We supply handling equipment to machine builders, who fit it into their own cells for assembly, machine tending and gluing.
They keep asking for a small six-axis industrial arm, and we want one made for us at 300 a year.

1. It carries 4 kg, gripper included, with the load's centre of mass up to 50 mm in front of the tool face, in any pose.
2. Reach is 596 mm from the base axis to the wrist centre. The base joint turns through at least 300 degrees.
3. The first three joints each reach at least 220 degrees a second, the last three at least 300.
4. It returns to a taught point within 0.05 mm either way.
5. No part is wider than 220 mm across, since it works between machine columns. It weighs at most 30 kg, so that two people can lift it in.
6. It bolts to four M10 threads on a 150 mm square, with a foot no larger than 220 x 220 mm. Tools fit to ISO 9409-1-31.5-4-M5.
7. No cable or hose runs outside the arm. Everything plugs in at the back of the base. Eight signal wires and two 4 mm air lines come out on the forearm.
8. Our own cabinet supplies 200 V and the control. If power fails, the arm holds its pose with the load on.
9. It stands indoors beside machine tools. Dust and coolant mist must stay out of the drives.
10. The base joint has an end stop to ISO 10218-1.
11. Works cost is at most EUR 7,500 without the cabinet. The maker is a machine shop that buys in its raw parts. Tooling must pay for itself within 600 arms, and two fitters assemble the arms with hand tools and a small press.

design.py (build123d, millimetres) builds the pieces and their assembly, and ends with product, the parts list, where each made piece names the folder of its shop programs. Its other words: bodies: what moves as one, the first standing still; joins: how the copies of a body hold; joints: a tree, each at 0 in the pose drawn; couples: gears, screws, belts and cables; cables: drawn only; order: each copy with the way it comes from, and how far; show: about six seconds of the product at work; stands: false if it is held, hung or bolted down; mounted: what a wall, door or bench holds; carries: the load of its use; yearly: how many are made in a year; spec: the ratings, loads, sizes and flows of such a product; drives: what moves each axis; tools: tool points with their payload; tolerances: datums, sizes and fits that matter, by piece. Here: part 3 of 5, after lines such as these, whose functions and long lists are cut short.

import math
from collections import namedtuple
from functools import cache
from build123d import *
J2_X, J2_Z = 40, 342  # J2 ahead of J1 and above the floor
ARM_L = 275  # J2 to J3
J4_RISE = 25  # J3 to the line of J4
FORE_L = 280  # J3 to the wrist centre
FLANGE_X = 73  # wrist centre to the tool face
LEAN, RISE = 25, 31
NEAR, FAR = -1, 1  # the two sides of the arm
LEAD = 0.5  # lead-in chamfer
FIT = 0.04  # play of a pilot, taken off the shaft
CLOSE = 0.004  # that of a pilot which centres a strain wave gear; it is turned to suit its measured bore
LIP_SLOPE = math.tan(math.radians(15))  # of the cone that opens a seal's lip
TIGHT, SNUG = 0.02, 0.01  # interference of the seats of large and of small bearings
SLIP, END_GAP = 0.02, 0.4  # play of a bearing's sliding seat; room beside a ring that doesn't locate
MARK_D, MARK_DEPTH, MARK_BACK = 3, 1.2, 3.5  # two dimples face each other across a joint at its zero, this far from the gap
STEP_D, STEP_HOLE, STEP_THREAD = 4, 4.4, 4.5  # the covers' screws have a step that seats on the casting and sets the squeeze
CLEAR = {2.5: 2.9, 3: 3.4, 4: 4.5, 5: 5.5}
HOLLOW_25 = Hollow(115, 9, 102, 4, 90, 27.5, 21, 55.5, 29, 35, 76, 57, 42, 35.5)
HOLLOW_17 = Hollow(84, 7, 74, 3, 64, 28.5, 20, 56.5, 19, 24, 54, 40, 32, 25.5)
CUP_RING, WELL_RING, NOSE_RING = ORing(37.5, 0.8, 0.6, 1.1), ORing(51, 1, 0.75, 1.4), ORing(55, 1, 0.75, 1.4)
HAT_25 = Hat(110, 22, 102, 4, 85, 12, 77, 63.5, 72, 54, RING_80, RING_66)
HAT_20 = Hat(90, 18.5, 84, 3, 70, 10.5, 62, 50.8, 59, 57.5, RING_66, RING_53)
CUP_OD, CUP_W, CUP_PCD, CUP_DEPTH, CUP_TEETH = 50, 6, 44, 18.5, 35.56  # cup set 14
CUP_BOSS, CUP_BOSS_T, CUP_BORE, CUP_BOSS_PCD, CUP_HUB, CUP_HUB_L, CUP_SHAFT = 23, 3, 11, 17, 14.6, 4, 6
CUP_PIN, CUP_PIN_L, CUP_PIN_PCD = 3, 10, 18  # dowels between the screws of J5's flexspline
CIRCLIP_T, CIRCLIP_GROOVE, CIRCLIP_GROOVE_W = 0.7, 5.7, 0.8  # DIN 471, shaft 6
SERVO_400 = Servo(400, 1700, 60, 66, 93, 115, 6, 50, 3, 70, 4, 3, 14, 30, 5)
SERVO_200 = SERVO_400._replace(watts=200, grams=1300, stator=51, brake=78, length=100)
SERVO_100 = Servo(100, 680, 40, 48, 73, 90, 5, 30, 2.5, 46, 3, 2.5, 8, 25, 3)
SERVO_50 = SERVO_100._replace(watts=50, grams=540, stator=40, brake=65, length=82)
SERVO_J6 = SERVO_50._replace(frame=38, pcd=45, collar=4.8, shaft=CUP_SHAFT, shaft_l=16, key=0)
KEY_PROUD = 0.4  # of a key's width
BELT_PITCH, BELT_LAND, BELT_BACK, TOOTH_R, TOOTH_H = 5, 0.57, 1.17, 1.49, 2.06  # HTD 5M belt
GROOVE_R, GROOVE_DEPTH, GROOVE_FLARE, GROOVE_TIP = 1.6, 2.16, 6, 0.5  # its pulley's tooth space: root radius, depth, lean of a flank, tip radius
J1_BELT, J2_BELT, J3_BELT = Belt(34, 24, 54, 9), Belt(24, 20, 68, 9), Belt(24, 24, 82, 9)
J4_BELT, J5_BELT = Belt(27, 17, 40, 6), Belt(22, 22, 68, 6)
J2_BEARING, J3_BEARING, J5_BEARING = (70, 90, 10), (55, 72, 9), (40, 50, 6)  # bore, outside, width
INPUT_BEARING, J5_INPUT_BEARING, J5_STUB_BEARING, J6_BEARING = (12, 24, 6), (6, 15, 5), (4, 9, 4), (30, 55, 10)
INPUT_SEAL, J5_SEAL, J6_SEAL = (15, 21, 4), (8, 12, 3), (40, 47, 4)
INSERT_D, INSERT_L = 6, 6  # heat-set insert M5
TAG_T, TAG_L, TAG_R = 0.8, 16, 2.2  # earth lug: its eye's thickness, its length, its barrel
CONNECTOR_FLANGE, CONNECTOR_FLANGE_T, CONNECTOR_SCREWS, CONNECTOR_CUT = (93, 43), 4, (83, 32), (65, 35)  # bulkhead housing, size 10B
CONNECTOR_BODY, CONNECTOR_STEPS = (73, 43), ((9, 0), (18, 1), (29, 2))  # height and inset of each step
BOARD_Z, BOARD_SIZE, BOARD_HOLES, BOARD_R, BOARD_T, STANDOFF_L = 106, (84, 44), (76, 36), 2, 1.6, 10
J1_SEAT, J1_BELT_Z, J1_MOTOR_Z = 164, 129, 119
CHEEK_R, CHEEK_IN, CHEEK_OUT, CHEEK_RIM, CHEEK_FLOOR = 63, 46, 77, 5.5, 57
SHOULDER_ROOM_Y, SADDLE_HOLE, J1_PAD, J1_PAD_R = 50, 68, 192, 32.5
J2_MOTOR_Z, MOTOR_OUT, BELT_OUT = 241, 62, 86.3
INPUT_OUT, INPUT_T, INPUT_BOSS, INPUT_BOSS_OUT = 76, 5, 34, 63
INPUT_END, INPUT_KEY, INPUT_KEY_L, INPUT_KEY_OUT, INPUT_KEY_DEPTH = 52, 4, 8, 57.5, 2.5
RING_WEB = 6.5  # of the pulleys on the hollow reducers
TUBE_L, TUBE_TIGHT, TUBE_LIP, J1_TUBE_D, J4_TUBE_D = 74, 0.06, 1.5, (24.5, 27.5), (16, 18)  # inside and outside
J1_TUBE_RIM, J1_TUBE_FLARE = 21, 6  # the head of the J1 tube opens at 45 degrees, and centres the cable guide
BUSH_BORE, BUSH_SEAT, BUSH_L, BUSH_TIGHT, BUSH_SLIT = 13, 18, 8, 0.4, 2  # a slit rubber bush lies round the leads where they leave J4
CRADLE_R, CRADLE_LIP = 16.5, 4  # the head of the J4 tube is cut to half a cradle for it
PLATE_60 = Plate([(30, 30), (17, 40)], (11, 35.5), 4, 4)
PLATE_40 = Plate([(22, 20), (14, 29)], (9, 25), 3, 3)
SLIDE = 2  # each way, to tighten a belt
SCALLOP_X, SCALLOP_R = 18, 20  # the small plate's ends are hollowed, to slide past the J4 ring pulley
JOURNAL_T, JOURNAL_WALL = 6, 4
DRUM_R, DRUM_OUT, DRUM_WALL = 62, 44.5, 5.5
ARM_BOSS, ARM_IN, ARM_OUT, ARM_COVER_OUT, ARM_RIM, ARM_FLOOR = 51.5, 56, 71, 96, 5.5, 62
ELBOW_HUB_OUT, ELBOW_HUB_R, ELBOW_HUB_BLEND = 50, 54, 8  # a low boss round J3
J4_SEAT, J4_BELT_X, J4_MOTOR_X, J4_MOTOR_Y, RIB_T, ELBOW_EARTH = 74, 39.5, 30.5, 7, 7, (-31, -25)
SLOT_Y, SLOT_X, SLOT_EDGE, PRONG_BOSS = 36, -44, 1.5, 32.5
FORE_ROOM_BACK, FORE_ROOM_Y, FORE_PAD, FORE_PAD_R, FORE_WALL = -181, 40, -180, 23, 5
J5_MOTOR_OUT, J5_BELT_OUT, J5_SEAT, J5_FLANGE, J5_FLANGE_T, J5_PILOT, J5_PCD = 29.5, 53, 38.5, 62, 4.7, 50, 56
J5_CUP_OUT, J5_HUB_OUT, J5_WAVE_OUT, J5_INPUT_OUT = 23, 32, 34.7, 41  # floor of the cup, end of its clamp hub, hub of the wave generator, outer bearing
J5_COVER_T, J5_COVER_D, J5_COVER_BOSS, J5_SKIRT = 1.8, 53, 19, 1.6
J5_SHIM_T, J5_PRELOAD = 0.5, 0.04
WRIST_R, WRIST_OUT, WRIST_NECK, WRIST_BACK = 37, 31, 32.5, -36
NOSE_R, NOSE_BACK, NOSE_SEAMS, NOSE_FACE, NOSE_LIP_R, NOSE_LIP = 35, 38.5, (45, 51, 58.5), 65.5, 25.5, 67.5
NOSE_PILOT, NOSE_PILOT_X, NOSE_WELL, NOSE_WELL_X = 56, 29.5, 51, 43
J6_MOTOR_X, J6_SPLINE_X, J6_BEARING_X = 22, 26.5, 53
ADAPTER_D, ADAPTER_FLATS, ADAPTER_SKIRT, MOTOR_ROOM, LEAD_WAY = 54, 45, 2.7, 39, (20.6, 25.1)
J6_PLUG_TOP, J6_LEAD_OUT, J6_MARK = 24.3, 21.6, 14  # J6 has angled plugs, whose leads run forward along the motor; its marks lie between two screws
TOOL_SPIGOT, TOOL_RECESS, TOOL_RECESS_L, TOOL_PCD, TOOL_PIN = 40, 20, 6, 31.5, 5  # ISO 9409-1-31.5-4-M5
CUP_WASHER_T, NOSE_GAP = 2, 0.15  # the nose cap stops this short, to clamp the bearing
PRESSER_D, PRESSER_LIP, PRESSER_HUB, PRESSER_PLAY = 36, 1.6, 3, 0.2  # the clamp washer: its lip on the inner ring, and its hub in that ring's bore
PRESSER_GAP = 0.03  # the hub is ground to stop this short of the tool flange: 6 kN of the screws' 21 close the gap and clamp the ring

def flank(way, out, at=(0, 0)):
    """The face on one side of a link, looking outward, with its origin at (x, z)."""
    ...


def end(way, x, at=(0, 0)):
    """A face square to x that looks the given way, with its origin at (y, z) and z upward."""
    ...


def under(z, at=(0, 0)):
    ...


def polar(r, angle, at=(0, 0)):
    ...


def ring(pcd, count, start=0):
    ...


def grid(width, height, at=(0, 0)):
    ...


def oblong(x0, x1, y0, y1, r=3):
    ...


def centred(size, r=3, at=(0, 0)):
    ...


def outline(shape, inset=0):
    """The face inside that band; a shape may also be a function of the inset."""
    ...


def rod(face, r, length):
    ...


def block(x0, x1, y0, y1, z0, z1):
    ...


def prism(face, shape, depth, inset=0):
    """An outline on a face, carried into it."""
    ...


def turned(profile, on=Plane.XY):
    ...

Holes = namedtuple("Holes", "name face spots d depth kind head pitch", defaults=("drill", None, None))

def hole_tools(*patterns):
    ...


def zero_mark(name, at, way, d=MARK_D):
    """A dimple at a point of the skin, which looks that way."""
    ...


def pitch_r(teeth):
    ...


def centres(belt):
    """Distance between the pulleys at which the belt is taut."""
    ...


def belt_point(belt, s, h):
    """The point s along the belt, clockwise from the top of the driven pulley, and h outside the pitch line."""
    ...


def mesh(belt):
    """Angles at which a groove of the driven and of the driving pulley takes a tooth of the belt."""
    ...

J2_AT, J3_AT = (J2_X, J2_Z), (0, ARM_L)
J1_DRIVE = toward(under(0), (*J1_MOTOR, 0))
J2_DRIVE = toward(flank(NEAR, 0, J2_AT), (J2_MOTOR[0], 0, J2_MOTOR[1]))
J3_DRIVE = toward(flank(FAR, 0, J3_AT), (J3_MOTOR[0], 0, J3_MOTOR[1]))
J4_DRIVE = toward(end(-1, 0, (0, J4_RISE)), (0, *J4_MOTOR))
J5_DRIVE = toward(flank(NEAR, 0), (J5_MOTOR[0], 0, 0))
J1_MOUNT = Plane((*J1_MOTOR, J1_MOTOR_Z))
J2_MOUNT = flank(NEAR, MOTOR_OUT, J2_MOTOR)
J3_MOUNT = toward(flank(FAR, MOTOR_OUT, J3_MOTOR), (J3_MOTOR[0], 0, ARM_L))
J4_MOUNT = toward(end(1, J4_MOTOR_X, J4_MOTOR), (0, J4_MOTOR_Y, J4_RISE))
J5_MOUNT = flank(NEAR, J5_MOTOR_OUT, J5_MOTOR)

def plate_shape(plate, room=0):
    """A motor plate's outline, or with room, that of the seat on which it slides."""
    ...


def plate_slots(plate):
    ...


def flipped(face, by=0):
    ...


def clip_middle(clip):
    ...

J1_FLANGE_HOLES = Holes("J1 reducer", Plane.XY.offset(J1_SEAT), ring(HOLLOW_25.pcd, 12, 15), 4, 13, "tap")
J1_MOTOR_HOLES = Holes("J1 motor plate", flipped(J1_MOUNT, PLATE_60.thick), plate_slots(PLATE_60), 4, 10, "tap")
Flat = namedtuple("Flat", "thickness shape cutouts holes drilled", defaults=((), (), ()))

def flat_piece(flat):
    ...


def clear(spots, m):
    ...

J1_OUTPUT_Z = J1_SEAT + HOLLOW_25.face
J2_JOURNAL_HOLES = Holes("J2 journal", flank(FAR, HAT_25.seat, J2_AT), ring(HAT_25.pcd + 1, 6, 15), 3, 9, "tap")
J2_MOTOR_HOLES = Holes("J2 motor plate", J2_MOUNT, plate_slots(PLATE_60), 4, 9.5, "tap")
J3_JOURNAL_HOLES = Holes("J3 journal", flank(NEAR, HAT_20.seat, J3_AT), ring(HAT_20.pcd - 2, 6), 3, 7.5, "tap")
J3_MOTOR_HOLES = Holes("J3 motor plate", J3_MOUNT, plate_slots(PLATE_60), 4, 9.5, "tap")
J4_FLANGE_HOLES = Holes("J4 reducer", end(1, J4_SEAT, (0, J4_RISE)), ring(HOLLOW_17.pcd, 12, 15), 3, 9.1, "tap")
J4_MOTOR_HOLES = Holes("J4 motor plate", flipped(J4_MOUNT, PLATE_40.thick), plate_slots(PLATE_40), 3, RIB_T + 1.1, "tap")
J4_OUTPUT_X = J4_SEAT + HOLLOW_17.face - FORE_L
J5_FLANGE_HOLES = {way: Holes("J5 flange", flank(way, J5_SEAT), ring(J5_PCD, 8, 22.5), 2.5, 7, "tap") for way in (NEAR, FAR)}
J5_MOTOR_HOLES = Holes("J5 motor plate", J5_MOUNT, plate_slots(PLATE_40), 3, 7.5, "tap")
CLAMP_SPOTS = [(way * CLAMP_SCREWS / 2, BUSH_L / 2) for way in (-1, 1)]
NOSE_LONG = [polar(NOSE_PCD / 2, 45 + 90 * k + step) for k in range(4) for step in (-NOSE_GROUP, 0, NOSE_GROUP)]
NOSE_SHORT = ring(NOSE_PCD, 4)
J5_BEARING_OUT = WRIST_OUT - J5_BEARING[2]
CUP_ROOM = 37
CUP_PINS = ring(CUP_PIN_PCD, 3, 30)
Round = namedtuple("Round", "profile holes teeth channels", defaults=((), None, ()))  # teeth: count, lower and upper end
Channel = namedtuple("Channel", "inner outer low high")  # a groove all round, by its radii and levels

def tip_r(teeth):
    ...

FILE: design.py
def tooth_space(teeth):
    """One HTD 5M space on +x: a round root, two flared flanks and the radii of the tips; it is closed outside the pulley."""
    tip = tip_r(teeth)
    root, flank_way, across = Vector(tip - GROOVE_DEPTH + GROOVE_R, 0), Vector(*polar(1, GROOVE_FLARE)), Vector(*polar(1, GROOVE_FLARE + 90))
    beside = root.dot(across) + GROOVE_R + GROOVE_TIP
    corner = across * beside + flank_way * math.sqrt((tip - GROOVE_TIP) ** 2 - beside ** 2)
    outside = corner.normalized() * (tip + GROOVE_R + 0.05)
    return [(root.X, 0, GROOVE_R), (corner.X, -corner.Y, -GROOVE_TIP), (outside.X, -outside.Y, GROOVE_R), (outside.X, outside.Y, GROOVE_R), (corner.X, corner.Y, -GROOVE_TIP)]


def grooves(teeth, low, high):
    """What is cut from a blank to leave a pulley's teeth, the first space on +x."""
    with BuildPart() as cutters:
        with BuildSketch(Plane.XY.offset(low)):
            with PolarLocations(0, teeth):
                add(outline(tooth_space(teeth)))
        extrude(amount=high - low)
    return cutters.part


def channel_shape(channel):
    inner, outer, low, high = channel
    return turned([(inner, low), (outer, low), (outer, high), (inner, high)])


def ring_groove(o_ring, face):
    """An O-ring's groove in a face that looks toward -z."""
    return Channel(o_ring.bore / 2, o_ring.bore / 2 + o_ring.width, face, face + o_ring.depth)


def rebate(o_ring, inner, face, way, gap=0):
    """Corners of an O-ring's room at the edge of a bore, from the bore to a face that looks that way along z."""
    floor, wall = face - way * (o_ring.depth - gap), o_ring.bore / 2 + o_ring.width
    return [(inner, floor), (wall, floor), (wall, face)]


def round_piece(sizes):
    with BuildPart() as piece:
        add(turned(sizes.profile))
        for channel in sizes.channels:
            add(channel_shape(channel), mode=Mode.SUBTRACT)
        if sizes.teeth:
            add(grooves(*sizes.teeth), mode=Mode.SUBTRACT)
        if sizes.holes:
            add(hole_tools(*sizes.holes), mode=Mode.SUBTRACT)
    return piece.part


def through(name, top, bottom, spots, m):
    """Clearance holes from the level top to the level bottom."""
    return Holes(name, Plane.XY.offset(top) if top > bottom else under(top), spots, CLEAR[m], abs(top - bottom) + 0.3)


def spigot(d, play=FIT):
    return (d - play) / 2


def lip_lead(r, z, length):
    """The cone at the end z of a seal's track."""
    return [(round(r - LIP_SLOPE * abs(length), 2), z), (r, z + length)]


def input_end(unit):
    return unit.face + 1 - unit.length


def ring_pulley(unit, belt):
    web, rim, r = RING_WEB, -input_end(unit) - unit.depth - 1, tip_r(belt.driven)
    profile = [(unit.bore / 2, -web, LEAD), (r, -web, 0.3), (r, rim, 0.3), (unit.end / 2, rim, LEAD), (unit.end / 2, 0), (unit.bore / 2, 0)]
    return Round(profile, [through("reducer input", -web, 0, ring(unit.end_pcd, 6), 3)], (belt.driven, -web, rim))


def cable_tube(unit, size, pad, rim, mouth):
    """rim is the radius of its head, and mouth the profile from the head's top into the bore."""
    inner, outer, head, grip = size[0] / 2, size[1] / 2, (unit.shaft + 3 + TUBE_TIGHT) / 2, pad - 1.7
    return Round([(inner, -TUBE_L, 0.5), (outer, -TUBE_L, 0.3), (outer, -grip), (head, -grip, LEAD), (head, 0), (rim, 0), (rim, mouth[0][1], LEAD), *mouth])


INPUT_TOP = INPUT_OUT + INPUT_T
INPUT_SEATS = (INPUT_BOSS_OUT, INPUT_TOP - INPUT_BEARING[2])  # out of each bearing's inner face
SPACER_L = INPUT_SEATS[1] - INPUT_SEATS[0] - INPUT_BEARING[2]
INPUT_SHOULDER, INPUT_SEAL_OUT = INPUT_SEAL[0], INPUT_SEATS[1] - (SPACER_L + INPUT_SEAL[2]) / 2  # the lip seal lies between the bearings and runs on their spacer


def input_cover(hat):
    seat, rim, low = (INPUT_BEARING[1] - SNUG) / 2, hat.od / 2 - 0.2, INPUT_SEATS[1] - SPACER_L
    outside = [(rim, INPUT_TOP, LEAD), (rim, INPUT_OUT, 0.3), (spigot(hat.pilot, CLOSE), INPUT_OUT), (spigot(hat.pilot, CLOSE), INPUT_OUT - 2, LEAD), (INPUT_BOSS / 2, INPUT_OUT - 2), (INPUT_BOSS / 2, INPUT_BOSS_OUT, LEAD)]
    inside = [(seat, INPUT_BOSS_OUT, LEAD), (seat, low), (INPUT_SEAL[1] / 2, low), (INPUT_SEAL[1] / 2, INPUT_SEATS[1], 0.3), (seat, INPUT_SEATS[1]), (seat, INPUT_TOP, LEAD)]
    return Round(outside + inside, [through("reducer ring", INPUT_TOP, INPUT_OUT, ring(hat.pcd, 12), hat.m)], channels=[ring_groove(hat.cover_ring, INPUT_OUT)])


# Play of a journal's pilot and of its bearing seat, and the gap from its shoulder to the inner ring.
# At J2 and J3 the reducer's own bearing locates the link, and the inner ring floats; at J5 it is a close sliding fit, and the shoulder presses on it.
Seating = namedtuple("Seating", "pilot seat gap")
FLOATING, PRELOADED = Seating(FIT, SLIP, END_GAP), Seating(CLOSE, CLOSE, -J5_PRELOAD)


def journal_outside(flange, seat, thickness, pilot, inner, bearing, top, fits):
    """Flange, pilot in the cheek, shoulder, and seat of the bearing, whose outer face is at top."""
    r, d, shoulder = spigot(pilot, fits.pilot), spigot(bearing[0], fits.seat), bearing[0] / 2 + (bearing[1] - bearing[0]) / 8
    return [(flange / 2, seat + thickness, LEAD), (flange / 2, seat, 0.3), (r, seat), (r, inner, LEAD), (shoulder, inner), (shoulder, top + fits.gap), (d, top + fits.gap), (d, top - bearing[2], LEAD)]


def journal_holes(seat, thickness, screws):
    """Two of its screws, turned into the threads between the holes, jack it out."""
    first = Vector(screws.spots[0])
    jacks = ring(2 * first.length, 2, math.degrees(math.atan2(first.Y, first.X)) + 180 / len(screws.spots))
    return [through("cheek", seat + thickness, seat, screws.spots, screws.d), Holes("jacking", Plane.XY.offset(seat + thickness), jacks, screws.d, thickness + 1.1, "tap")]


def journal(flange, seat, thickness, pilot, inner, bearing, top, fits, screws):
    bore = bearing[0] / 2 - JOURNAL_WALL
    profile = [*journal_outside(flange, seat, thickness, pilot, inner, bearing, top, fits), (bore, top - bearing[2], 2.5), (bore, seat + thickness, 2.5)]
    return Round(profile, journal_holes(seat, thickness, screws))


def toothed_end(belt, low, high):
    return [(tip_r(belt.driven), low, 0.3), (tip_r(belt.driven), high, 0.3), (0, high)]

J1_PULLEY, J4_PULLEY = ring_pulley(HOLLOW_25, J1_BELT), ring_pulley(HOLLOW_17, J4_BELT)
J1_TUBE = cable_tube(HOLLOW_25, J1_TUBE_D, J1_PAD - J1_OUTPUT_Z, J1_TUBE_RIM, [(J1_TUBE_D[0] / 2 + J1_TUBE_FLARE, TUBE_LIP, 1), (J1_TUBE_D[0] / 2, TUBE_LIP - J1_TUBE_FLARE, 1.5)])
J4_TUBE = cable_tube(HOLLOW_17, J4_TUBE_D, FORE_PAD - J4_OUTPUT_X, CRADLE_R, [(BUSH_SEAT / 2, CRADLE_LIP + BUSH_L, LEAD), (BUSH_SEAT / 2, CRADLE_LIP), (J4_TUBE_D[0] / 2, CRADLE_LIP, LEAD)])
CRADLE_HOLES = Holes("cable clamp", end(1, 0, (0, CRADLE_LIP)), CLAMP_SPOTS, 3, 6.3, "tap")
J2_INPUT_COVER, J3_INPUT_COVER = input_cover(HAT_25), input_cover(HAT_20)
J2_JOURNAL = journal(HAT_25.od - 1, HAT_25.seat, JOURNAL_T, J2_BEARING[1] + 1, CHEEK_IN, J2_BEARING, DRUM_OUT - 0.5, FLOATING, J2_JOURNAL_HOLES)
J3_JOURNAL = journal(HAT_20.od - 1, HAT_20.seat, JOURNAL_T, J3_BEARING[1] + 1, ARM_BOSS, J3_BEARING, ELBOW_HUB_OUT - 0.5, FLOATING, J3_JOURNAL_HOLES)
J5_SUPPORT = (J5_PILOT, PRONG_BOSS, J5_BEARING, WRIST_OUT, PRELOADED)
J5_JOURNAL = journal(J5_FLANGE, J5_SEAT + J5_SHIM_T, J5_FLANGE_T - J5_SHIM_T, *J5_SUPPORT, J5_FLANGE_HOLES[FAR])
J5_SHIM = Flat(J5_SHIM_T, lambda inset: Face(Wire.make_circle(J5_FLANGE / 2 - inset)), holes=[(0, 0, J5_PILOT + 0.4), *clear(J5_FLANGE_HOLES[FAR].spots, 2.5)])
# The spacer is the seal's track: hardened to 52 HRC, its bore ground to the shaft, its outside plunge-ground on a mandrel to Ra 0.4.
SPACER_BORE_R, SPACER_LEAD = (INPUT_BEARING[0] + CLOSE) / 2, 1.5
BEARING_SPACER = Round([(SPACER_BORE_R, 0, 0.3), *lip_lead(INPUT_SHOULDER / 2, 0, SPACER_LEAD), *lip_lead(INPUT_SHOULDER / 2, SPACER_L, -SPACER_LEAD)[::-1], (SPACER_BORE_R, SPACER_L, 0.3)])
INPUT_TEETH = (J2_BELT.driven, BELT_OUT - 5, BELT_OUT + 5)
INPUT_THREAD = Holes("end screw", under(INPUT_END + 0.3), [(0, 0)], 5, 10.5, "tap")
INPUT_SHAFT = Round([(0, INPUT_END + 0.3), (INPUT_BEARING[0] / 2, INPUT_END + 0.3, LEAD), (INPUT_BEARING[0] / 2, INPUT_TOP), (INPUT_SHOULDER / 2, INPUT_TOP), (INPUT_SHOULDER / 2, INPUT_TEETH[1]),
                     *toothed_end(J2_BELT, *INPUT_TEETH[1:])], [INPUT_THREAD], INPUT_TEETH)
INPUT_KEYWAY = Plane((INPUT_BEARING[0] / 2 - INPUT_KEY_DEPTH, 0, INPUT_KEY_OUT), x_dir=(0, 0, 1), z_dir=(1, 0, 0))

J5_SPLINE_OUT, J5_HUB_FACE, J5_TOP = J5_CUP_OUT + CUP_DEPTH, J5_CUP_OUT + CUP_BOSS_T, J5_SEAT + J5_FLANGE_T
J5_COVER_OUT = J5_SPLINE_OUT + CUP_W
J5_PLUG_OUT, J5_STUB_OUT = J5_COVER_OUT - 0.3, J5_CUP_OUT - 0.3
J5_COVER_TOP, J5_COLLAR_OUT = J5_COVER_OUT + J5_COVER_T, J5_INPUT_OUT + J5_INPUT_BEARING[2]
CUP_SPOTS, SPLINE_SPOTS = ring(CUP_BOSS_PCD, 6), ring(CUP_PCD, 6, 30)
J5_SPLINE_HOLES = Holes("circular spline", Plane.XY.offset(J5_SPLINE_OUT), SPLINE_SPOTS, 3, 5.6, "tap")
J5_CARRIER = Round([*journal_outside(J5_FLANGE, J5_SEAT, J5_FLANGE_T, *J5_SUPPORT), (CUP_ROOM / 2 - 0.1, J5_BEARING_OUT, 0.3), *rebate(CUP_RING, CUP_ROOM / 2 - 0.1, J5_SPLINE_OUT, 1), (CUP_OD / 2, J5_SPLINE_OUT), (CUP_OD / 2, J5_TOP, 0.3)],
                   [*journal_holes(J5_SEAT, J5_FLANGE_T, J5_FLANGE_HOLES[NEAR]), J5_SPLINE_HOLES])
# The grease cover's skirt centres on the circular spline. Its boss holds the bearing next to the belt, and the lip seal.
J5_SKIRT_OUT, J5_SEAT_R, J5_STUB_R = J5_COVER_OUT - J5_SKIRT, (J5_INPUT_BEARING[1] - SNUG) / 2, (J5_STUB_BEARING[1] + SLIP) / 2
J5_COVER = Round([(J5_SEAT_R, J5_INPUT_OUT, 0.3), (J5_COVER_BOSS / 2, J5_INPUT_OUT, 0.3), (J5_COVER_BOSS / 2, J5_SKIRT_OUT), (J5_COVER_D / 2, J5_SKIRT_OUT, 0.3), (J5_COVER_D / 2, J5_COVER_TOP, 0.3),
                  (J5_SEAL[1] / 2, J5_COVER_TOP, 0.3), (J5_SEAL[1] / 2, J5_COLLAR_OUT), (J5_SEAT_R, J5_COLLAR_OUT)], [through("circular spline", J5_COVER_TOP, J5_COVER_OUT, SPLINE_SPOTS, 3)],
                 channels=[Channel(J5_COVER_BOSS / 2, CUP_OD / 2, J5_SKIRT_OUT, J5_COVER_OUT), ring_groove(CUP_RING, J5_COVER_OUT)._replace(inner=J5_COVER_BOSS / 2)])
J5_HUB_HOLES = Holes("flexspline", under(J5_HUB_FACE), CUP_SPOTS, 3, J5_HUB_OUT - J5_HUB_FACE + 1.1, "tap")
J5_HUB_PIN_HOLES = Holes("J5 dowels", Plane.XY.offset(J5_HUB_OUT), CUP_PINS, CUP_PIN, J5_HUB_OUT - J5_HUB_FACE + 1, "ream")
J5_HUB = Round([(3.5, J5_CUP_OUT - 1), (spigot(CUP_BORE, CLOSE), J5_CUP_OUT - 1, 0.3), (spigot(CUP_BORE, CLOSE), J5_HUB_FACE), (CUP_BOSS / 2, J5_HUB_FACE, 0.3), (CUP_BOSS / 2, J5_HUB_OUT, LEAD),
                (J5_STUB_R, J5_HUB_OUT, LEAD), (J5_STUB_R, J5_STUB_OUT - 0.1), (3.5, J5_STUB_OUT - 0.1)], [J5_HUB_HOLES])
# The input shaft runs in a bearing on each side of the wave generator. Its collar and the circlip hold the outer one and the wave generator;
# the cover's shoulder takes the thrust outward, and the clamp hub's, through the stub bearing, inward.
# The collar is the seal's track: induction hardened to 52 HRC, and plunge-ground to Ra 0.4 in one holding with both bearing seats.
J5_TEETH = (J5_BELT.driven, J5_BELT_OUT - 3.3, J5_BELT_OUT + 3.5)
J5_STUB, J5_STUB_END, J5_SHAFT_R = (J5_STUB_BEARING[0] + SNUG / 2) / 2, J5_STUB_OUT + J5_STUB_BEARING[2], CUP_SHAFT / 2
J5_SHAFT = Round([(0, J5_STUB_OUT), (J5_STUB, J5_STUB_OUT, 0.3), (J5_STUB, J5_STUB_END), (J5_SHAFT_R, J5_STUB_END, 0.3), (J5_SHAFT_R, J5_COLLAR_OUT),
                  *lip_lead(J5_SEAL[0] / 2, J5_COLLAR_OUT, 1), (J5_SEAL[0] / 2, J5_TEETH[1], 0.3), *toothed_end(J5_BELT, *J5_TEETH[1:])], teeth=J5_TEETH,
                 channels=[Channel(CIRCLIP_GROOVE / 2, J5_SHAFT_R, J5_WAVE_OUT - CIRCLIP_GROOVE_W, J5_WAVE_OUT)])

J6_CUP_X = J6_SPLINE_X + CUP_W + CUP_DEPTH  # outside of the cup's floor
J6_BEARING_END, J6_WASHER_X = J6_BEARING_X + J6_BEARING[2], J6_CUP_X - CUP_BOSS_T - CUP_WASHER_T
ADAPTER_T = J6_SPLINE_X - J6_MOTOR_X
ADAPTER_MOTOR_HOLES = Holes("motor", under(J6_MOTOR_X), ring(SERVO_J6.pcd, 4, 45), 3, ADAPTER_T + 1.1, "tap")
ADAPTER_SPLINE_HOLES = Holes("circular spline", under(J6_MOTOR_X), SPLINE_SPOTS, 3, ADAPTER_T + 1.1, "tap")
ADAPTER_END = J6_SPLINE_X + ADAPTER_SKIRT  # its skirt and the gear ring each centre on one half of the circular spline
MOTOR_ADAPTER = Round([(SERVO_J6.pilot / 2, J6_MOTOR_X, 0.3), (ADAPTER_D / 2, J6_MOTOR_X, 0.3), (ADAPTER_D / 2, ADAPTER_END, 0.3), (CUP_OD / 2, ADAPTER_END, 0.3), (CUP_OD / 2, J6_SPLINE_X), *rebate(CUP_RING, 6, J6_SPLINE_X, 1)[::-1],
                       (6, J6_MOTOR_X + SERVO_J6.pilot_l + 0.2), (SERVO_J6.pilot / 2, J6_MOTOR_X + SERVO_J6.pilot_l + 0.2)], [ADAPTER_MOTOR_HOLES, ADAPTER_SPLINE_HOLES])
GEAR_RING_HOLES = Holes("nose cap", Plane.XY.offset(NOSE_SEAMS[1]), NOSE_SHORT, 2.5, NOSE_SEAMS[1] - NOSE_SEAMS[0] + 1, "tap")
GEAR_RING_SCREWS = through("circular spline", NOSE_WELL_X, J6_SPLINE_X + CUP_W, SPLINE_SPOTS, 3)
GEAR_RING = Round([(CUP_OD / 2, NOSE_PILOT_X, 0.3), (spigot(NOSE_PILOT), NOSE_PILOT_X, LEAD), (spigot(NOSE_PILOT), NOSE_SEAMS[0]), (NOSE_R, NOSE_SEAMS[0], 0.3), (NOSE_R, NOSE_SEAMS[1], 0.3),
                   *rebate(WELL_RING, NOSE_WELL / 2, NOSE_SEAMS[1], 1)[::-1], (NOSE_WELL / 2, NOSE_WELL_X), (CUP_ROOM / 2 - 0.1, NOSE_WELL_X, 0.3), *rebate(CUP_RING, CUP_ROOM / 2 - 0.1, J6_SPLINE_X + CUP_W, -1), (CUP_OD / 2, J6_SPLINE_X + CUP_W)],
                  [through("wrist body", NOSE_SEAMS[1], NOSE_SEAMS[0], NOSE_LONG, 2.5), GEAR_RING_SCREWS, GEAR_RING_HOLES])
BEARING_RING = Round([(J6_SEAL[1] / 2, NOSE_SEAMS[1] - 2), (spigot(NOSE_WELL, CLOSE), NOSE_SEAMS[1] - 2, 0.3), (spigot(NOSE_WELL, CLOSE), NOSE_SEAMS[1]), (NOSE_R, NOSE_SEAMS[1], 0.3), (NOSE_R, NOSE_SEAMS[2], 0.3),
                      *rebate(NOSE_RING, J6_BEARING[1] / 2, NOSE_SEAMS[2], 1, NOSE_GAP)[::-1], (J6_BEARING[1] / 2, J6_BEARING_X), (J6_SEAL[1] / 2, J6_BEARING_X)], [through("nose", NOSE_SEAMS[2], NOSE_SEAMS[1], NOSE_LONG + NOSE_SHORT, 2.5)])
NOSE_CAP = Round([(J6_BEARING[1] / 2, NOSE_SEAMS[2] + NOSE_GAP, 0.3), (NOSE_R, NOSE_SEAMS[2] + NOSE_GAP, 0.3), (NOSE_R, NOSE_FACE, LEAD), (NOSE_LIP_R, NOSE_FACE), (NOSE_LIP_R, NOSE_LIP, LEAD), (J6_SEAL[1] / 2, NOSE_LIP, 0.3),
                  (J6_SEAL[1] / 2, J6_BEARING_END), (J6_BEARING[1] / 2, J6_BEARING_END)], [through("nose", NOSE_FACE, NOSE_SEAMS[2], NOSE_LONG + NOSE_SHORT, 2.5)])
TOOL_FACE = Plane.XY.offset(FLANGE_X)
PRESSER_END = J6_BEARING_X + PRESSER_HUB
FLANGE_END = PRESSER_END + PRESSER_GAP
FLANGE_CUP_HOLES = Holes("flexspline", under(FLANGE_END), CUP_SPOTS, 3, 7, "tap")
TOOL_FLANGE = Round([(0, J6_CUP_X - 2.5), (spigot(CUP_BORE, CLOSE), J6_CUP_X - 2.5, 0.3), (spigot(CUP_BORE, CLOSE), FLANGE_END), (J6_BEARING[0] / 2, FLANGE_END, LEAD), (J6_BEARING[0] / 2, J6_BEARING_END),
                     (TOOL_SPIGOT / 2, J6_BEARING_END, 0.3), (TOOL_SPIGOT / 2, FLANGE_X, LEAD), (TOOL_RECESS / 2, FLANGE_X, LEAD), (TOOL_RECESS / 2, FLANGE_X - TOOL_RECESS_L), (0, FLANGE_X - TOOL_RECESS_L)],
                    [Holes("tool screws", TOOL_FACE, ring(TOOL_PCD, 4, 45), 5, 7, "tap"), Holes("tool pin", TOOL_FACE, [(0, TOOL_PCD / 2)], TOOL_PIN, 7, "ream"), FLANGE_CUP_HOLES])
NOSE_MARK = zero_mark("J6", (*polar(NOSE_R, J6_MARK), NOSE_FACE - MARK_BACK), (*polar(1, J6_MARK), 0), 2)
FLANGE_MARK = zero_mark("J6", (*polar(TOOL_SPIGOT / 2, J6_MARK), (NOSE_LIP + FLANGE_X) / 2), (*polar(1, J6_MARK), 0), 2)
PRESSER_BORE_R, PRESSER_HUB_R, PRESSER_BACK = (CUP_BORE + PRESSER_PLAY) / 2, spigot(J6_BEARING[0], PRESSER_PLAY), J6_BEARING_X - PRESSER_LIP
CLAMP_WASHER = Round([(PRESSER_BORE_R, J6_CUP_X), (CUP_BOSS / 2, J6_CUP_X), (CUP_BOSS / 2 + 1, PRESSER_BACK), (PRESSER_D / 2, PRESSER_BACK), (PRESSER_D / 2, J6_BEARING_X), (PRESSER_HUB_R, J6_BEARING_X, 0.4),
                      (PRESSER_HUB_R, PRESSER_END, 0.3), (PRESSER_BORE_R, PRESSER_END, 0.3)], [through("flexspline", PRESSER_END, J6_CUP_X, CUP_SPOTS, 3)])
CUP_WASHER = Round([(CUP_BORE / 2, 0), (CUP_BOSS / 2, 0), (CUP_BOSS / 2, CUP_WASHER_T, 0.3), (CUP_BORE / 2, CUP_WASHER_T)], [through("flexspline", CUP_WASHER_T, 0, CUP_SPOTS, 3)])


def make_j1_ring_pulley():
    return round_piece(J1_PULLEY)


def make_j4_ring_pulley():
    return round_piece(J4_PULLEY)


def make_j1_cable_tube():
    return round_piece(J1_TUBE)


def make_j4_cable_tube():
    with BuildPart() as tube:
        add(round_piece(J4_TUBE._replace(holes=[CRADLE_HOLES])))
        add(block(0, 2 * CRADLE_R, -2 * CRADLE_R, 2 * CRADLE_R, CRADLE_LIP, 2 * BUSH_L), mode=Mode.SUBTRACT)
    return tube.part


def make_j2_input_cover():
    return round_piece(J2_INPUT_COVER)


def make_j3_input_cover():
    return round_piece(J3_INPUT_COVER)


def make_j2_journal():
    return round_piece(J2_JOURNAL)


def make_j3_journal():
    return round_piece(J3_JOURNAL)


def make_j5_journal():
    return round_piece(J5_JOURNAL)


def make_j5_shim():
    return flat_piece(J5_SHIM)


def make_bearing_spacer():
    return round_piece(BEARING_SPACER)


@cache
def make_input_shaft():
    with BuildPart() as shaft:
        add(round_piece(INPUT_SHAFT))
        with BuildSketch(INPUT_KEYWAY):
            SlotOverall(INPUT_KEY_L, INPUT_KEY)
        extrude(amount=INPUT_KEY, mode=Mode.SUBTRACT)
    return shaft.part


def make_j5_carrier():
    return round_piece(J5_CARRIER)


def make_j5_grease_cover():
    return round_piece(J5_COVER)


def make_j5_clamp_hub():
    return round_piece(J5_HUB._replace(holes=[*J5_HUB.holes, J5_HUB_PIN_HOLES]))


def make_j5_input_shaft():
    return round_piece(J5_SHAFT)


def make_motor_adapter():
    with BuildPart() as adapter:
        add(round_piece(MOTOR_ADAPTER))
        Box(ADAPTER_FLATS, 2 * ADAPTER_D, 2 * FLANGE_X, mode=Mode.INTERSECT)
    return adapter.part


def make_gear_ring():
    return round_piece(GEAR_RING)


def make_bearing_ring():
    return round_piece(BEARING_RING)


def make_nose_cap():
    return round_piece(NOSE_CAP._replace(holes=[*NOSE_CAP.holes, NOSE_MARK]))


def make_tool_flange():
    return round_piece(TOOL_FLANGE._replace(holes=[*TOOL_FLANGE.holes, FLANGE_MARK]))


def make_clamp_washer():
    return round_piece(CLAMP_WASHER)


def make_cup_washer():
    return round_piece(CUP_WASHER)


def motor_plate(plate, servo, scalloped=False):
    r, shape = CLEAR[plate.m] / 2, plate_shape(plate)
    if scalloped:
        shape = [*shape[:4], (-SCALLOP_X - SCALLOP_R, 0, -SCALLOP_R), *shape[4:], (SCALLOP_X + SCALLOP_R, 0, -SCALLOP_R)]
    slots = [[(x + SLIDE, y, r), (x - SLIDE, y, r)] for x, y in plate_slots(plate)]
    return Flat(plate.thick, shape, slots, [(0, 0, servo.pilot + 0.2)], [Holes("motor", Plane.XY.offset(plate.thick), ring(servo.pcd, 4, 45), servo.m, plate.thick + 1.5, "tap")])


LARGE_MOTOR_PLATE, SMALL_MOTOR_PLATE = motor_plate(PLATE_60, SERVO_400), motor_plate(PLATE_40, SERVO_100, True)


@cache
def make_large_motor_plate():
    return flat_piece(LARGE_MOTOR_PLATE)


@cache
def make_small_motor_plate():
    return flat_piece(SMALL_MOTOR_PLATE)


# ================================================================ bought parts
# Bearings are drawn without their single balls, rollers and seals, and strain wave gears round and without teeth
HEAD = {2.5: (4.5, 2), 3: (5.5, 2.5), 4: (7, 3), 5: (8.5, 4), 10: (16, 8), 12: (18, 10)}  # head and key of a socket cap screw
WASHERS = {"SEMS": {3: (7, 0.5), 4: (9, 0.8)}, "JOINT": {3: (6, 0.5), 4: (8, 0.8), 5: (9, 1)}}  # captive, ISO 10673: normal, and small and hardened


def sleeve(inner, outer, low, high, edge=0):
    return turned([(inner / 2, low), (outer / 2, low, edge), (outer / 2, high, edge), (inner / 2, high)])


def hexagon(across, low, high):
    with BuildPart() as body:
        with BuildSketch(Plane.XY.offset(low)):
            RegularPolygon(across / 2, 6, major_radius=False)
        extrude(amount=high - low)
    return body.part


def drills(spots, d, low, high):
    return [rod(Plane((*spot, low)), d / 2, high - low) for spot in spots]


@cache
def make_screw(kind, m, length):
    """ISO 4762, 7380, 10642 or 4026; SEMS and JOINT are socket cap screws with a captive washer, STEP one with a plain step under its head."""
    r, (head, key), (washer, t) = m / 2, HEAD[m], WASHERS.get(kind, {}).get(m, (0, 0))
    heads = {"ISO4762": [(r, 0), (head / 2, 0), (head / 2, m, m / 10), (0, m)],
             "STEP": [(r, STEP_THREAD - length), (STEP_D / 2, STEP_THREAD - length), (STEP_D / 2, 0), (head / 2, 0), (head / 2, m, m / 10), (0, m)],
             **dict.fromkeys(WASHERS, [(r, -t), (washer / 2, -t), (washer / 2, 0), (head / 2, 0), (head / 2, m, m / 10), (0, m)]),
             "ISO7380": [(r, 0), (0.95 * m, 0), (0.95 * m, 0.08 * m), (0.8 * m, 0.3 * m), (0.4 * m, 0.55 * m), (0, 0.55 * m)],
             "ISO10642": [(r, -0.62 * m), (1.12 * m, 0), (0, 0)], "ISO4026": [(r, 0), (0, 0)]}
    top = heads[kind][-1][1]
    with BuildPart() as screw:
        add(turned([(0, -length), (r, -length, 0.12 * m), *heads[kind]]))
        add(hexagon(key if top == m else m / 2 + 0.5 * (kind != "ISO4026"), top - 0.45 * m, top), mode=Mode.SUBTRACT)
    return screw.part


@cache
def make_bearing_race(size, outer):
    d, od, width = size
    race = d + 0.32 * (od - d)
    return sleeve(race + max(0.4, (od - d) / 20), od, 0, width, 0.3) if outer else sleeve(d, race, 0, width)


@cache
def make_thin_race(size, outer):
    """A thin section bearing's balls are drawn as one ring on its inner race, in the groove of the outer one"""
    d, od, width = size
    with BuildPart() as race:
        add(make_bearing_race(size, outer))
        with Locations((0, 0, width / 2)):
            Torus((d + od) / 4, (od - d) / 8 + 0.05 * outer, mode=Mode.SUBTRACT if outer else Mode.ADD)
    return race.part


def make_crossed_roller_race(outer):
    (d, od, width), path, h = J6_BEARING, 21.05, 2.69  # the rollers' circle, and half their diagonal
    middle, face = width / 2, path + (0.25 if outer else -0.25)
    if outer:
        seam = [(od / 2, middle - 0.2), (od / 2 - 0.4, middle - 0.2), (od / 2 - 0.4, middle + 0.2), (od / 2, middle + 0.2)]
        return turned([(face, 0), (od / 2, 0, LEAD), *seam, (od / 2, width, LEAD), (face, width), (face, middle + h), (face + h, middle), (face, middle - h)])
    return turned([(d / 2, 0, LEAD), (face, 0), (face, middle - h), (path, middle - h), (path + h, middle), (path, middle + h), (face, middle + h), (face, width), (d / 2, width, LEAD)])


@cache
def make_shaft_seal(size):
    """Its lip looks toward -z."""
    d, od, width = size
    wall = min((od - d) / 6, 1)
    return turned([(od / 2, 0, 0.2), (od / 2, width, 0.2), (d / 2 + 0.6 * wall, width), (d / 2, 1.5), (d / 2 + 0.8 * wall, 0.6), (d / 2 + 1.4 * wall, width - wall), (od / 2 - wall, width - wall), (od / 2 - wall, 0)])


@cache
def make_o_ring(o_ring):
    with BuildPart() as torus:
        Torus((o_ring.bore + o_ring.cord) / 2, o_ring.cord / 2)
    return torus.part


def make_dowel():
    return turned([(0, 0), (CUP_PIN / 2, 0, 0.3), (CUP_PIN / 2, CUP_PIN_L, 0.3), (0, CUP_PIN_L)])


def make_circlip():
    inner, back, lug, lug_w, gap, hole = CIRCLIP_GROOVE / 2, 1.3, 2.7, 2.4, 1.5, 1.2
    with BuildPart() as clip:
        with BuildSketch():
            with Locations((0, 0.2 * back)):
                Circle(inner + 0.8 * back)
            Rectangle(gap + 2 * lug_w, inner + lug, align=(Align.CENTER, Align.MAX))
            Circle(inner + lug, mode=Mode.INTERSECT)
            Circle(inner, mode=Mode.SUBTRACT)
            Rectangle(gap, 2 * lug + inner, align=(Align.CENTER, Align.MAX), mode=Mode.SUBTRACT)
            with Locations(*(polar(inner + lug - hole, turn - 90) for turn in (-27, 27))):
                Circle(hole / 2, mode=Mode.SUBTRACT)
        extrude(amount=CIRCLIP_T)
    return clip.part


def servo_section(servo):
    with BuildSketch() as section:
        Rectangle(servo.frame, servo.frame)
        Rectangle(*[servo.pcd - 1.5 * servo.m - 2] * 2, rotation=45, mode=Mode.INTERSECT)
    return section.sketch


def rotor_sizes(servo):
    """Diameter of the magnets, the room that they turn in, and the inner end of the shaft."""
    return 0.5 * servo.frame, (4 - servo.stator, -servo.flange - 2), 6 - servo.length


@cache
def make_servo_stator(servo):
    magnets, room, _ = rotor_sizes(servo)
    with BuildPart() as case:
        with BuildSketch():
            RectangleRounded(servo.frame, servo.frame, servo.m + 1.5)
            with PolarLocations(servo.pcd / 2, 4, 45):
                Circle(CLEAR[servo.m] / 2, mode=Mode.SUBTRACT)
        extrude(amount=-servo.flange)
        extrude(servo_section(servo), -servo.stator)
        add(sleeve(0, servo.pilot - (CLOSE if servo == SERVO_J6 else FIT), 0, servo.pilot_l - 0.1))
        add([sleeve(0, magnets + 1, *room), sleeve(0, servo.shaft + 2.2, -servo.stator, servo.pilot_l)], mode=Mode.SUBTRACT)
    return case.part


@cache
def make_servo_rotor(servo):
    magnets, (low, high), tail = rotor_sizes(servo)
    r = servo.shaft / 2
    with BuildPart() as rotor:
        add(turned([(0, tail), (r + 1, tail), (r + 1, low + 0.1), (magnets / 2, low + 0.1), (magnets / 2, high - 0.1), (r + 1, high - 0.1), (r + 1, servo.collar), (r, servo.collar), (r, servo.shaft_l, LEAD), (0, servo.shaft_l)]))
        if servo.key:
            with BuildSketch(Plane((0, 0, servo.shaft_l / 2 + 2), x_dir=(0, 0, 1), z_dir=(1, 0, 0))):
                SlotOverall(servo.shaft_l - 8, servo.key)
            extrude(amount=r + KEY_PROUD * servo.key)
    return rotor.part


@cache
def make_servo_brake(servo):
    with BuildPart() as brake:
        extrude(Plane.XY.offset(-servo.stator) * servo_section(servo), servo.stator - servo.brake)
        add(sleeve(0, servo.shaft + 2.2, -servo.length, 0), mode=Mode.SUBTRACT)
    return brake.part


def encoder_cap(servo):
    """Its back and its front along x, and half its width; the plugs lie on its front."""
    return -0.34 * servo.frame, 0.28 * servo.frame, 0.4 * servo.frame


@cache
def make_servo_encoder(servo):
    back, front, half = encoder_cap(servo)
    with BuildPart() as encoder:
        add(prism(Plane.XY.offset(-servo.brake), oblong(back, front, -half, half, servo.frame / 6), servo.length - servo.brake))
        chamfer(encoder.faces().sort_by(Axis.Z)[0].edges(), 1)
        add(sleeve(0, servo.shaft + 2.2, rotor_sizes(servo)[2] - 0.5, 0), mode=Mode.SUBTRACT)
    return encoder.part


def plug_at(servo, way):
    """Middle of the power and brake plug (way -1) or the encoder plug (way 1), and its half sizes."""
    half = Vector((J6_PLUG_TOP - encoder_cap(servo)[1]) / 2 if servo == SERVO_J6 else 0.1 * servo.frame, 0.12 * servo.frame, 4)
    return Vector(encoder_cap(servo)[1] + half.X, way * (half.Y + 0.5), -servo.brake - half.Z), half


@cache
def make_servo_plug(servo, way):
    at, half = plug_at(servo, way)
    with BuildPart() as plug:
        with Locations(at):
            Box(*(half * 2))
        chamfer(plug.edges().filter_by(Axis.Z).group_by(Axis.X)[-1].sort_by(Axis.Y)[-1 if way > 0 else 0], 2)  # keys it
    return plug.part


def pulley_sizes(belt, servo):
    """Half the face, thickness of a flange, diameter and length of the hub, and the set screw."""
    return belt.width / 2 + 0.5, 0.8, servo.shaft + 2 * servo.m + 2, servo.m + 4, servo.m


def set_screw_at(belt, servo):
    face, flange, hub, length, m = pulley_sizes(belt, servo)
    return Plane((0, servo.shaft / 2 + m + 1, -face - flange - length / 2), x_dir=(1, 0, 0), z_dir=(0, 1, 0))


def make_motor_pulley(belt, servo):
    face, flange, hub, length, m = pulley_sizes(belt, servo)
    rim, tip, bore, top, low = pitch_r(belt.driver) + 2, tip_r(belt.driver), servo.shaft / 2, face + flange, -face - flange
    with BuildPart() as pulley:
        add(turned([(bore, top), (rim, top), (rim, face), (tip, face), (tip, -face), (rim, -face), (rim, low), (hub / 2, low), (hub / 2, low - length, LEAD), (bore, low - length)]))
        add([grooves(belt.driver, -face, face), block(0, bore + KEY_PROUD * servo.key + 0.2, -servo.key / 2, servo.key / 2, -30, 30)], mode=Mode.SUBTRACT)
        add(rod(flipped(set_screw_at(belt, servo), 1), m / 2, m + 4), mode=Mode.SUBTRACT)
    return pulley.part


def make_belt(belt):
    """It lies about z = 0 round the driven pulley, with the motor's pulley toward +x. Its teeth are drawn without root fillets"""
    r1, r2, span = pitch_r(belt.driven), pitch_r(belt.driver), centres(belt)
    band, root = [(span, 0, r2), (0, 0, r1)], BELT_LAND + TOOTH_H - TOOTH_R
    with BuildPart() as loop:
        with BuildSketch():
            add(outline(band, -BELT_BACK))
            add(outline(band, BELT_LAND - 0.01), mode=Mode.SUBTRACT)
            with Locations(*[belt_point(belt, (k + 0.5) * BELT_PITCH, -root) for k in range(belt.teeth)]):
                Circle(TOOTH_R)
        extrude(amount=belt.width / 2, both=True)
    return loop.part


def make_hollow_housing(unit):
    inner, body, top = unit.shaft / 2 + 0.45, unit.body / 2, unit.face - 3
    with BuildPart() as case:
        add(turned([(inner, -unit.depth), (body, -unit.depth, 0.8), (body, 0), (unit.od / 2, 0), (unit.od / 2, unit.flange), (body, unit.flange), (body, top, 0.8), (unit.out / 2 + 0.45, top), (unit.out / 2 + 0.45, 2), (inner, 2)]))
        add(drills(ring(unit.pcd, 12), CLEAR[unit.m], 0, unit.flange), mode=Mode.SUBTRACT)
    return case.part


def make_hollow_output(unit):
    with BuildPart() as disc:
        add(sleeve(unit.shaft + 0.9, unit.out, 2.3, unit.face, LEAD))
        add(drills(ring(unit.out_pcd, 12), unit.m, unit.face - unit.m - 4, unit.face), mode=Mode.SUBTRACT)
    return disc.part


def make_hollow_input(unit):
    low, neck = input_end(unit), -unit.depth - 0.4
    with BuildPart() as shaft:
        add(turned([(unit.bore / 2, low), (unit.end / 2, low, 0.3), (unit.end / 2, neck), (unit.shaft / 2, neck), (unit.shaft / 2, unit.face + 1, LEAD), (unit.bore / 2, unit.face + 1)]))
        add(drills(ring(unit.end_pcd, 6), 3, low, low + 4.5), mode=Mode.SUBTRACT)
    return shaft.part


HAT_BRIM = INPUT_OUT - 2.5


def make_hat_bearing_ring(hat):
    with BuildPart() as race:
        add(sleeve(hat.out + 0.6, hat.od, hat.seat, HAT_BRIM, 0.3))
        add(drills(ring(hat.pcd, 12), CLEAR[hat.m], hat.seat, HAT_BRIM), mode=Mode.SUBTRACT)
    return race.part


def make_hat_flexspline(hat):
    r, mouth, pilot = hat.teeth / 2, hat.seat - hat.proud + 1.5, hat.pilot / 2
    with BuildPart() as spline:
        add(turned([(r - 0.8, mouth), (r - 0.1, mouth), (r - 0.1, HAT_BRIM - 0.7), (pilot + 2, HAT_BRIM - 0.7), (pilot + 2, HAT_BRIM), (hat.od / 2, HAT_BRIM), (hat.od / 2, INPUT_OUT), (pilot, INPUT_OUT), (pilot, HAT_BRIM), (r - 0.8, HAT_BRIM)]))
        add(drills(ring(hat.pcd, 12), CLEAR[hat.m], HAT_BRIM, INPUT_OUT), mode=Mode.SUBTRACT)
    return spline.part


def make_hat_circular_spline(hat):
    r, face = hat.teeth / 2, hat.seat - hat.proud
    with BuildPart() as spline:
        add(turned([(r + 0.1, face), (hat.out / 2, face, LEAD), (hat.out / 2, HAT_BRIM - 1.2), (r + 1.2, HAT_BRIM - 1.2), (r + 1.2, hat.seat + 2), (r + 0.1, hat.seat + 2)]))
        add([*drills(ring(hat.out_pcd, 12), hat.m, face, face + 2.5 * hat.m), channel_shape(ring_groove(hat.output_ring, face))], mode=Mode.SUBTRACT)
    return spline.part


def make_hat_wave_generator(hat):
    r, low, bore, high = hat.teeth / 2 - 0.9, hat.seat - hat.proud + 2, INPUT_BEARING[0] / 2, INPUT_END + 5
    with BuildPart() as plug:
        add(turned([(bore, INPUT_END), (10, INPUT_END), (10, low), (r, low, LEAD), (r, high, LEAD), (11, high), (11, INPUT_BOSS_OUT - 1), (INPUT_SHOULDER / 2, INPUT_BOSS_OUT - 1), (INPUT_SHOULDER / 2, INPUT_BOSS_OUT), (bore, INPUT_BOSS_OUT)]))
        add([sleeve(2 * r - 10, 2 * r - 4, low, low + 1), block(0, bore + INPUT_KEY - INPUT_KEY_DEPTH + 0.1, -INPUT_KEY / 2, INPUT_KEY / 2, low, INPUT_BOSS_OUT)], mode=Mode.SUBTRACT)
    return plug.part


def make_input_key():
    with BuildPart() as key:
        with BuildSketch():
            SlotOverall(INPUT_KEY_L, INPUT_KEY)
        extrude(amount=INPUT_KEY)
    return key.part


def make_end_washer():
    return sleeve(5.3, 15, 0, 1)


def make_cup_circular_spline():
    with BuildPart() as spline:
        add(sleeve(CUP_TEETH + 0.07, CUP_OD, 0, CUP_W, LEAD))
        add(drills(SPLINE_SPOTS, 3.5, 0, CUP_W), mode=Mode.SUBTRACT)
    return spline.part


def make_cup_flexspline(pins=()):
    r, t, low, boss = CUP_TEETH / 2 - 0.12, 0.45, -CUP_DEPTH, CUP_BOSS / 2
    with BuildPart() as cup:
        add(turned([(CUP_BORE / 2, low), (boss, low), (boss, low + 0.2), (r - 0.2, low + 0.2, 1.5), (r - 0.2, -t), (r, 0), (r, CUP_W), (r - 0.2 - t, CUP_W), (r - 0.2 - t, low + 0.2 + t, 1.3),
                    (boss, low + 0.2 + t), (boss, low + CUP_BOSS_T), (CUP_BORE / 2, low + CUP_BOSS_T)]))
        add([*drills(CUP_SPOTS, 3.5, low, low + CUP_BOSS_T), *drills(pins, CUP_PIN, low, low + CUP_BOSS_T)], mode=Mode.SUBTRACT)
    return cup.part


HUB_SET_SCREWS = {name: [Plane((*polar(CUP_SHAFT / 2 + 4, turn), level + CUP_HUB_L / 2), x_dir=(0, 0, 1), z_dir=(*polar(1, turn), 0)) for turn in (0, 90)] for name, level in (("J5", J5_WAVE_OUT), ("J6", CUP_W))}


def make_cup_wave_generator():
    r, high = 0.475 * CUP_TEETH, CUP_W - 0.3
    with BuildPart() as plug:
        add(turned([(CUP_SHAFT / 2, 0), (r, 0), (r, high), (CUP_HUB / 2, high), (CUP_HUB / 2, CUP_W + CUP_HUB_L), (CUP_SHAFT / 2, CUP_W + CUP_HUB_L)]))
        add([sleeve(2 * r - 6.5, 2 * r - 2.5, 0, 1), *(rod(flipped(face, 1), 1.5, 6) for face in HUB_SET_SCREWS["J6"])], mode=Mode.SUBTRACT)
    return plug.part

def make_dished_wave_generator():
    """J5's plug is hollowed to take the grease cover's boss; its collar lies on the bearing's inner ring."""
    r, dish, web, floor = 0.475 * CUP_TEETH, J5_COVER_BOSS / 2 + 0.7, J5_WAVE_OUT + CUP_HUB_L, J5_INPUT_OUT - 0.5
    with BuildPart() as plug:
        add(turned([(CUP_SHAFT / 2, J5_WAVE_OUT), (CUP_HUB / 2, J5_WAVE_OUT), (CUP_HUB / 2, web), (dish + 3, web, LEAD), (dish + 3, J5_SPLINE_OUT), (r, J5_SPLINE_OUT), (r, J5_PLUG_OUT), (dish, J5_PLUG_OUT),
                    (dish, floor), (J5_SEAL[0] / 2, floor), (J5_SEAL[0] / 2, J5_INPUT_OUT), (CUP_SHAFT / 2, J5_INPUT_OUT)]))
        add([sleeve(2 * r - 6.5, 2 * r - 2.5, J5_PLUG_OUT - 1, J5_PLUG_OUT), *(rod(flipped(face, 1), 1.5, 6) for face in HUB_SET_SCREWS["J5"])], mode=Mode.SUBTRACT)
    return plug.part


@cache
def make_p_clip(clip):
    with BuildPart() as band:
        with BuildSketch(Plane.XZ):
            with Locations((0, clip_middle(clip))):
                Circle(clip_middle(clip))
            Rectangle(clip.screw + clip.width / 2, clip.legs, align=(Align.MIN, Align.MIN))
            with Locations((0, clip_middle(clip))):
                Circle(clip.d / 2, mode=Mode.SUBTRACT)
        extrude(amount=clip.width / 2, both=True)
        add(drills([(clip.screw, 0)], clip.hole, 0, clip.legs), mode=Mode.SUBTRACT)
    return band.part


def make_clinch_stud():
    return turned([(0, 0), (2.5, 0), (2.5, 10, 0.6), (0, 10)])


def make_lock_nut():
    with BuildPart() as nut:
        add([hexagon(8, 0, 4.7), sleeve(0, 7.5, 4.7, 6.2)])
        Hole(2.5)
    return nut.part


def make_union_nut():
    with BuildPart() as nut:
        add(hexagon(16, 0, 5))
        Hole(5)
    return nut.part


def make_insert():
    return sleeve(5, INSERT_D, -INSERT_L, 0)


def make_standoff():
    return sleeve(3, 4.2, 0, STANDOFF_L)


@cache
def make_ring_terminal():
    with BuildPart() as lug:
        add([sleeve(0, 8, 0, TAG_T), block(0, 8, -2, 2, 0, TAG_T), rod(end(1, 7, (0, TAG_R)), TAG_R, TAG_L - 7)])
        add(drills([(0, 0)], 4.3, 0, TAG_T), mode=Mode.SUBTRACT)
    return lug.part


CONNECTOR_BACK = 12  # its insert, behind the flange


def make_base_connector():
    height, contacts = CONNECTOR_STEPS[-1][0], [(4.2 * i, 3.8 * j) for i in range(-5, 6) for j in range(-3, 4) if i < 5 or abs(j) < 3]
    with BuildPart() as socket:
        add(prism(Plane.XY.offset(CONNECTOR_FLANGE_T), centred(CONNECTOR_FLANGE, 5), CONNECTOR_FLANGE_T))
        for top, inset in CONNECTOR_STEPS:
            add(prism(Plane.XY.offset(top), centred(CONNECTOR_BODY, 6), top, inset))
        chamfer(socket.faces().sort_by(Axis.Z)[-1].edges(), 1)
        add(prism(Plane.XY, centred(CONNECTOR_CUT, 4), CONNECTOR_BACK, 1))
        add(prism(Plane.XY.offset(height), centred(CONNECTOR_BODY, 6), 12, 4.5), mode=Mode.SUBTRACT)
        add(drills(contacts, 1.6, height - 13, height - 4))
        add(drills(grid(*CONNECTOR_SCREWS), CLEAR[4], 0, CONNECTOR_FLANGE_T), mode=Mode.SUBTRACT)
    return socket.part


UNION_L, UNION_STOP, SOCKET_TAIL, SOCKET_H = 15, 6, 12, 9  # a tube goes in as far as the stop


@cache
def make_air_union():
    with BuildPart() as union:
        add([hexagon(12, 0, 3), turned([(0, -UNION_L), (4, -UNION_L), (4, -11), (5, -11, 0.5), (5, 0), (4, 0), (4, 4), (4.5, 4), (4.5, 5), (0, 5)])])
        Hole(2.05)
    return union.part


def make_user_socket():
    with BuildPart() as socket:
        add(turned([(0, -SOCKET_TAIL), (5, -SOCKET_TAIL), (5, -9), (8, -9, 0.8), (8, 0), (9.5, 0), (9.5, 2, LEAD), (7, 2), (7, SOCKET_H), (6, SOCKET_H), (6, SOCKET_H - 6), (0, SOCKET_H - 6)]))
    return socket.part


def make_socket_cap():
    with BuildPart() as cap:
        add(turned([(0, -5), (6, -5, LEAD), (6, 0), (7, 0), (7, 11, 1), (0, 11)]))
        add(drills(ring(15, 12), 2, 1.5, 11), mode=Mode.SUBTRACT)
    return cap.part


# ================================================================ where things stand
ARM = Pos(J2_X, 0, J2_Z) * Rot(0, -LEAN, 0)
ELBOW = Pos((ARM * Pos(0, 0, ARM_L)).position) * Rot(0, -RISE, 0)
FOREARM = ELBOW * Pos(FORE_L, 0, J4_RISE)
LINK = {"base": Pos(), "shoulder": Pos(), "upper arm": ARM, "elbow": ELBOW, "forearm": FOREARM, "wrist": FOREARM, "flange": FOREARM}
FLIP = Rot(180, 0, 0)

# A belt stage: the link that carries it, the belt's middle plane, the motor's face, the turn of its plugs, and the threads for its plate.
Stage = namedtuple("Stage", "link belt plane mount servo plugs holes")
STAGES = {"J1": Stage("base", J1_BELT, J1_DRIVE.offset(-J1_BELT_Z), J1_MOUNT, SERVO_400, 0, J1_MOTOR_HOLES),
          "J2": Stage("shoulder", J2_BELT, J2_DRIVE.offset(BELT_OUT), J2_MOUNT, SERVO_400, -90, J2_MOTOR_HOLES),
          "J3": Stage("upper arm", J3_BELT, J3_DRIVE.offset(BELT_OUT), J3_MOUNT, SERVO_200, 0, J3_MOTOR_HOLES),
          "J4": Stage("elbow", J4_BELT, J4_DRIVE.offset(-J4_BELT_X), J4_MOUNT, SERVO_100, 90, J4_MOTOR_HOLES),
          "J5": Stage("forearm", J5_BELT, J5_DRIVE.offset(J5_BELT_OUT), J5_MOUNT, SERVO_50, 180, J5_MOTOR_HOLES)}
SERVOS = {name: stage.servo for name, stage in STAGES.items()} | {"J6": SERVO_J6}
NOSE = FOREARM * end(1, 0).location


def on(link, face, lift=0):
    return LINK[link] * face.location * Pos(0, 0, lift)


def clocked(place, other):
    """The place, turned about its z axis until its x axis is that of the other."""
    return Plane(place.position, x_dir=other.x_axis.direction, z_dir=place.z_axis.direction).location


BELT_AT = {name: on(stage.link, stage.plane) for name, stage in STAGES.items()}
DRIVEN_AT = {name: BELT_AT[name] * Rot(0, 0, mesh(stage.belt)[0]) for name, stage in STAGES.items()}
PULLEY_AT = {name: BELT_AT[name] * Pos(centres(stage.belt), 0) * Rot(0, 0, mesh(stage.belt)[1]) for name, stage in STAGES.items()}
PLATE_AT = {name: on(stage.link, stage.mount) for name, stage in STAGES.items()}
SERVO_AT = {name: PLATE_AT[name] * Rot(0, 0, stage.plugs) for name, stage in STAGES.items()} | {"J6": NOSE * Pos(0, 0, J6_MOTOR_X)}
ROTOR_AT = {name: clocked(SERVO_AT[name], PULLEY_AT.get(name, NOSE)) for name in SERVO_AT}

J1_UNIT, J4_UNIT = on("base", J1_FLANGE_HOLES.face) * Rot(0, 0, 15), on("elbow", J4_FLANGE_HOLES.face) * Rot(0, 0, 15)
J1_INPUT, J4_INPUT = clocked(J1_UNIT, DRIVEN_AT["J1"]), clocked(J4_UNIT, DRIVEN_AT["J4"])
J1_RING, J4_RING = J1_INPUT * Pos(0, 0, input_end(HOLLOW_25)), J4_INPUT * Pos(0, 0, input_end(HOLLOW_17))
J2_UNIT, J3_UNIT, J5_UNIT = on("shoulder", J2_DRIVE), on("upper arm", J3_DRIVE) * Rot(0, 0, 15), on("forearm", J5_DRIVE)
J2_INPUT, J3_INPUT, J5_INPUT = clocked(J2_UNIT, DRIVEN_AT["J2"]), clocked(J3_UNIT, DRIVEN_AT["J3"]), clocked(J5_UNIT, DRIVEN_AT["J5"])
J2_SUPPORT, J3_SUPPORT, J5_FAR = on("shoulder", flank(FAR, 0, J2_AT)), on("upper arm", flank(NEAR, 0, J3_AT)), on("forearm", flank(FAR, 0))
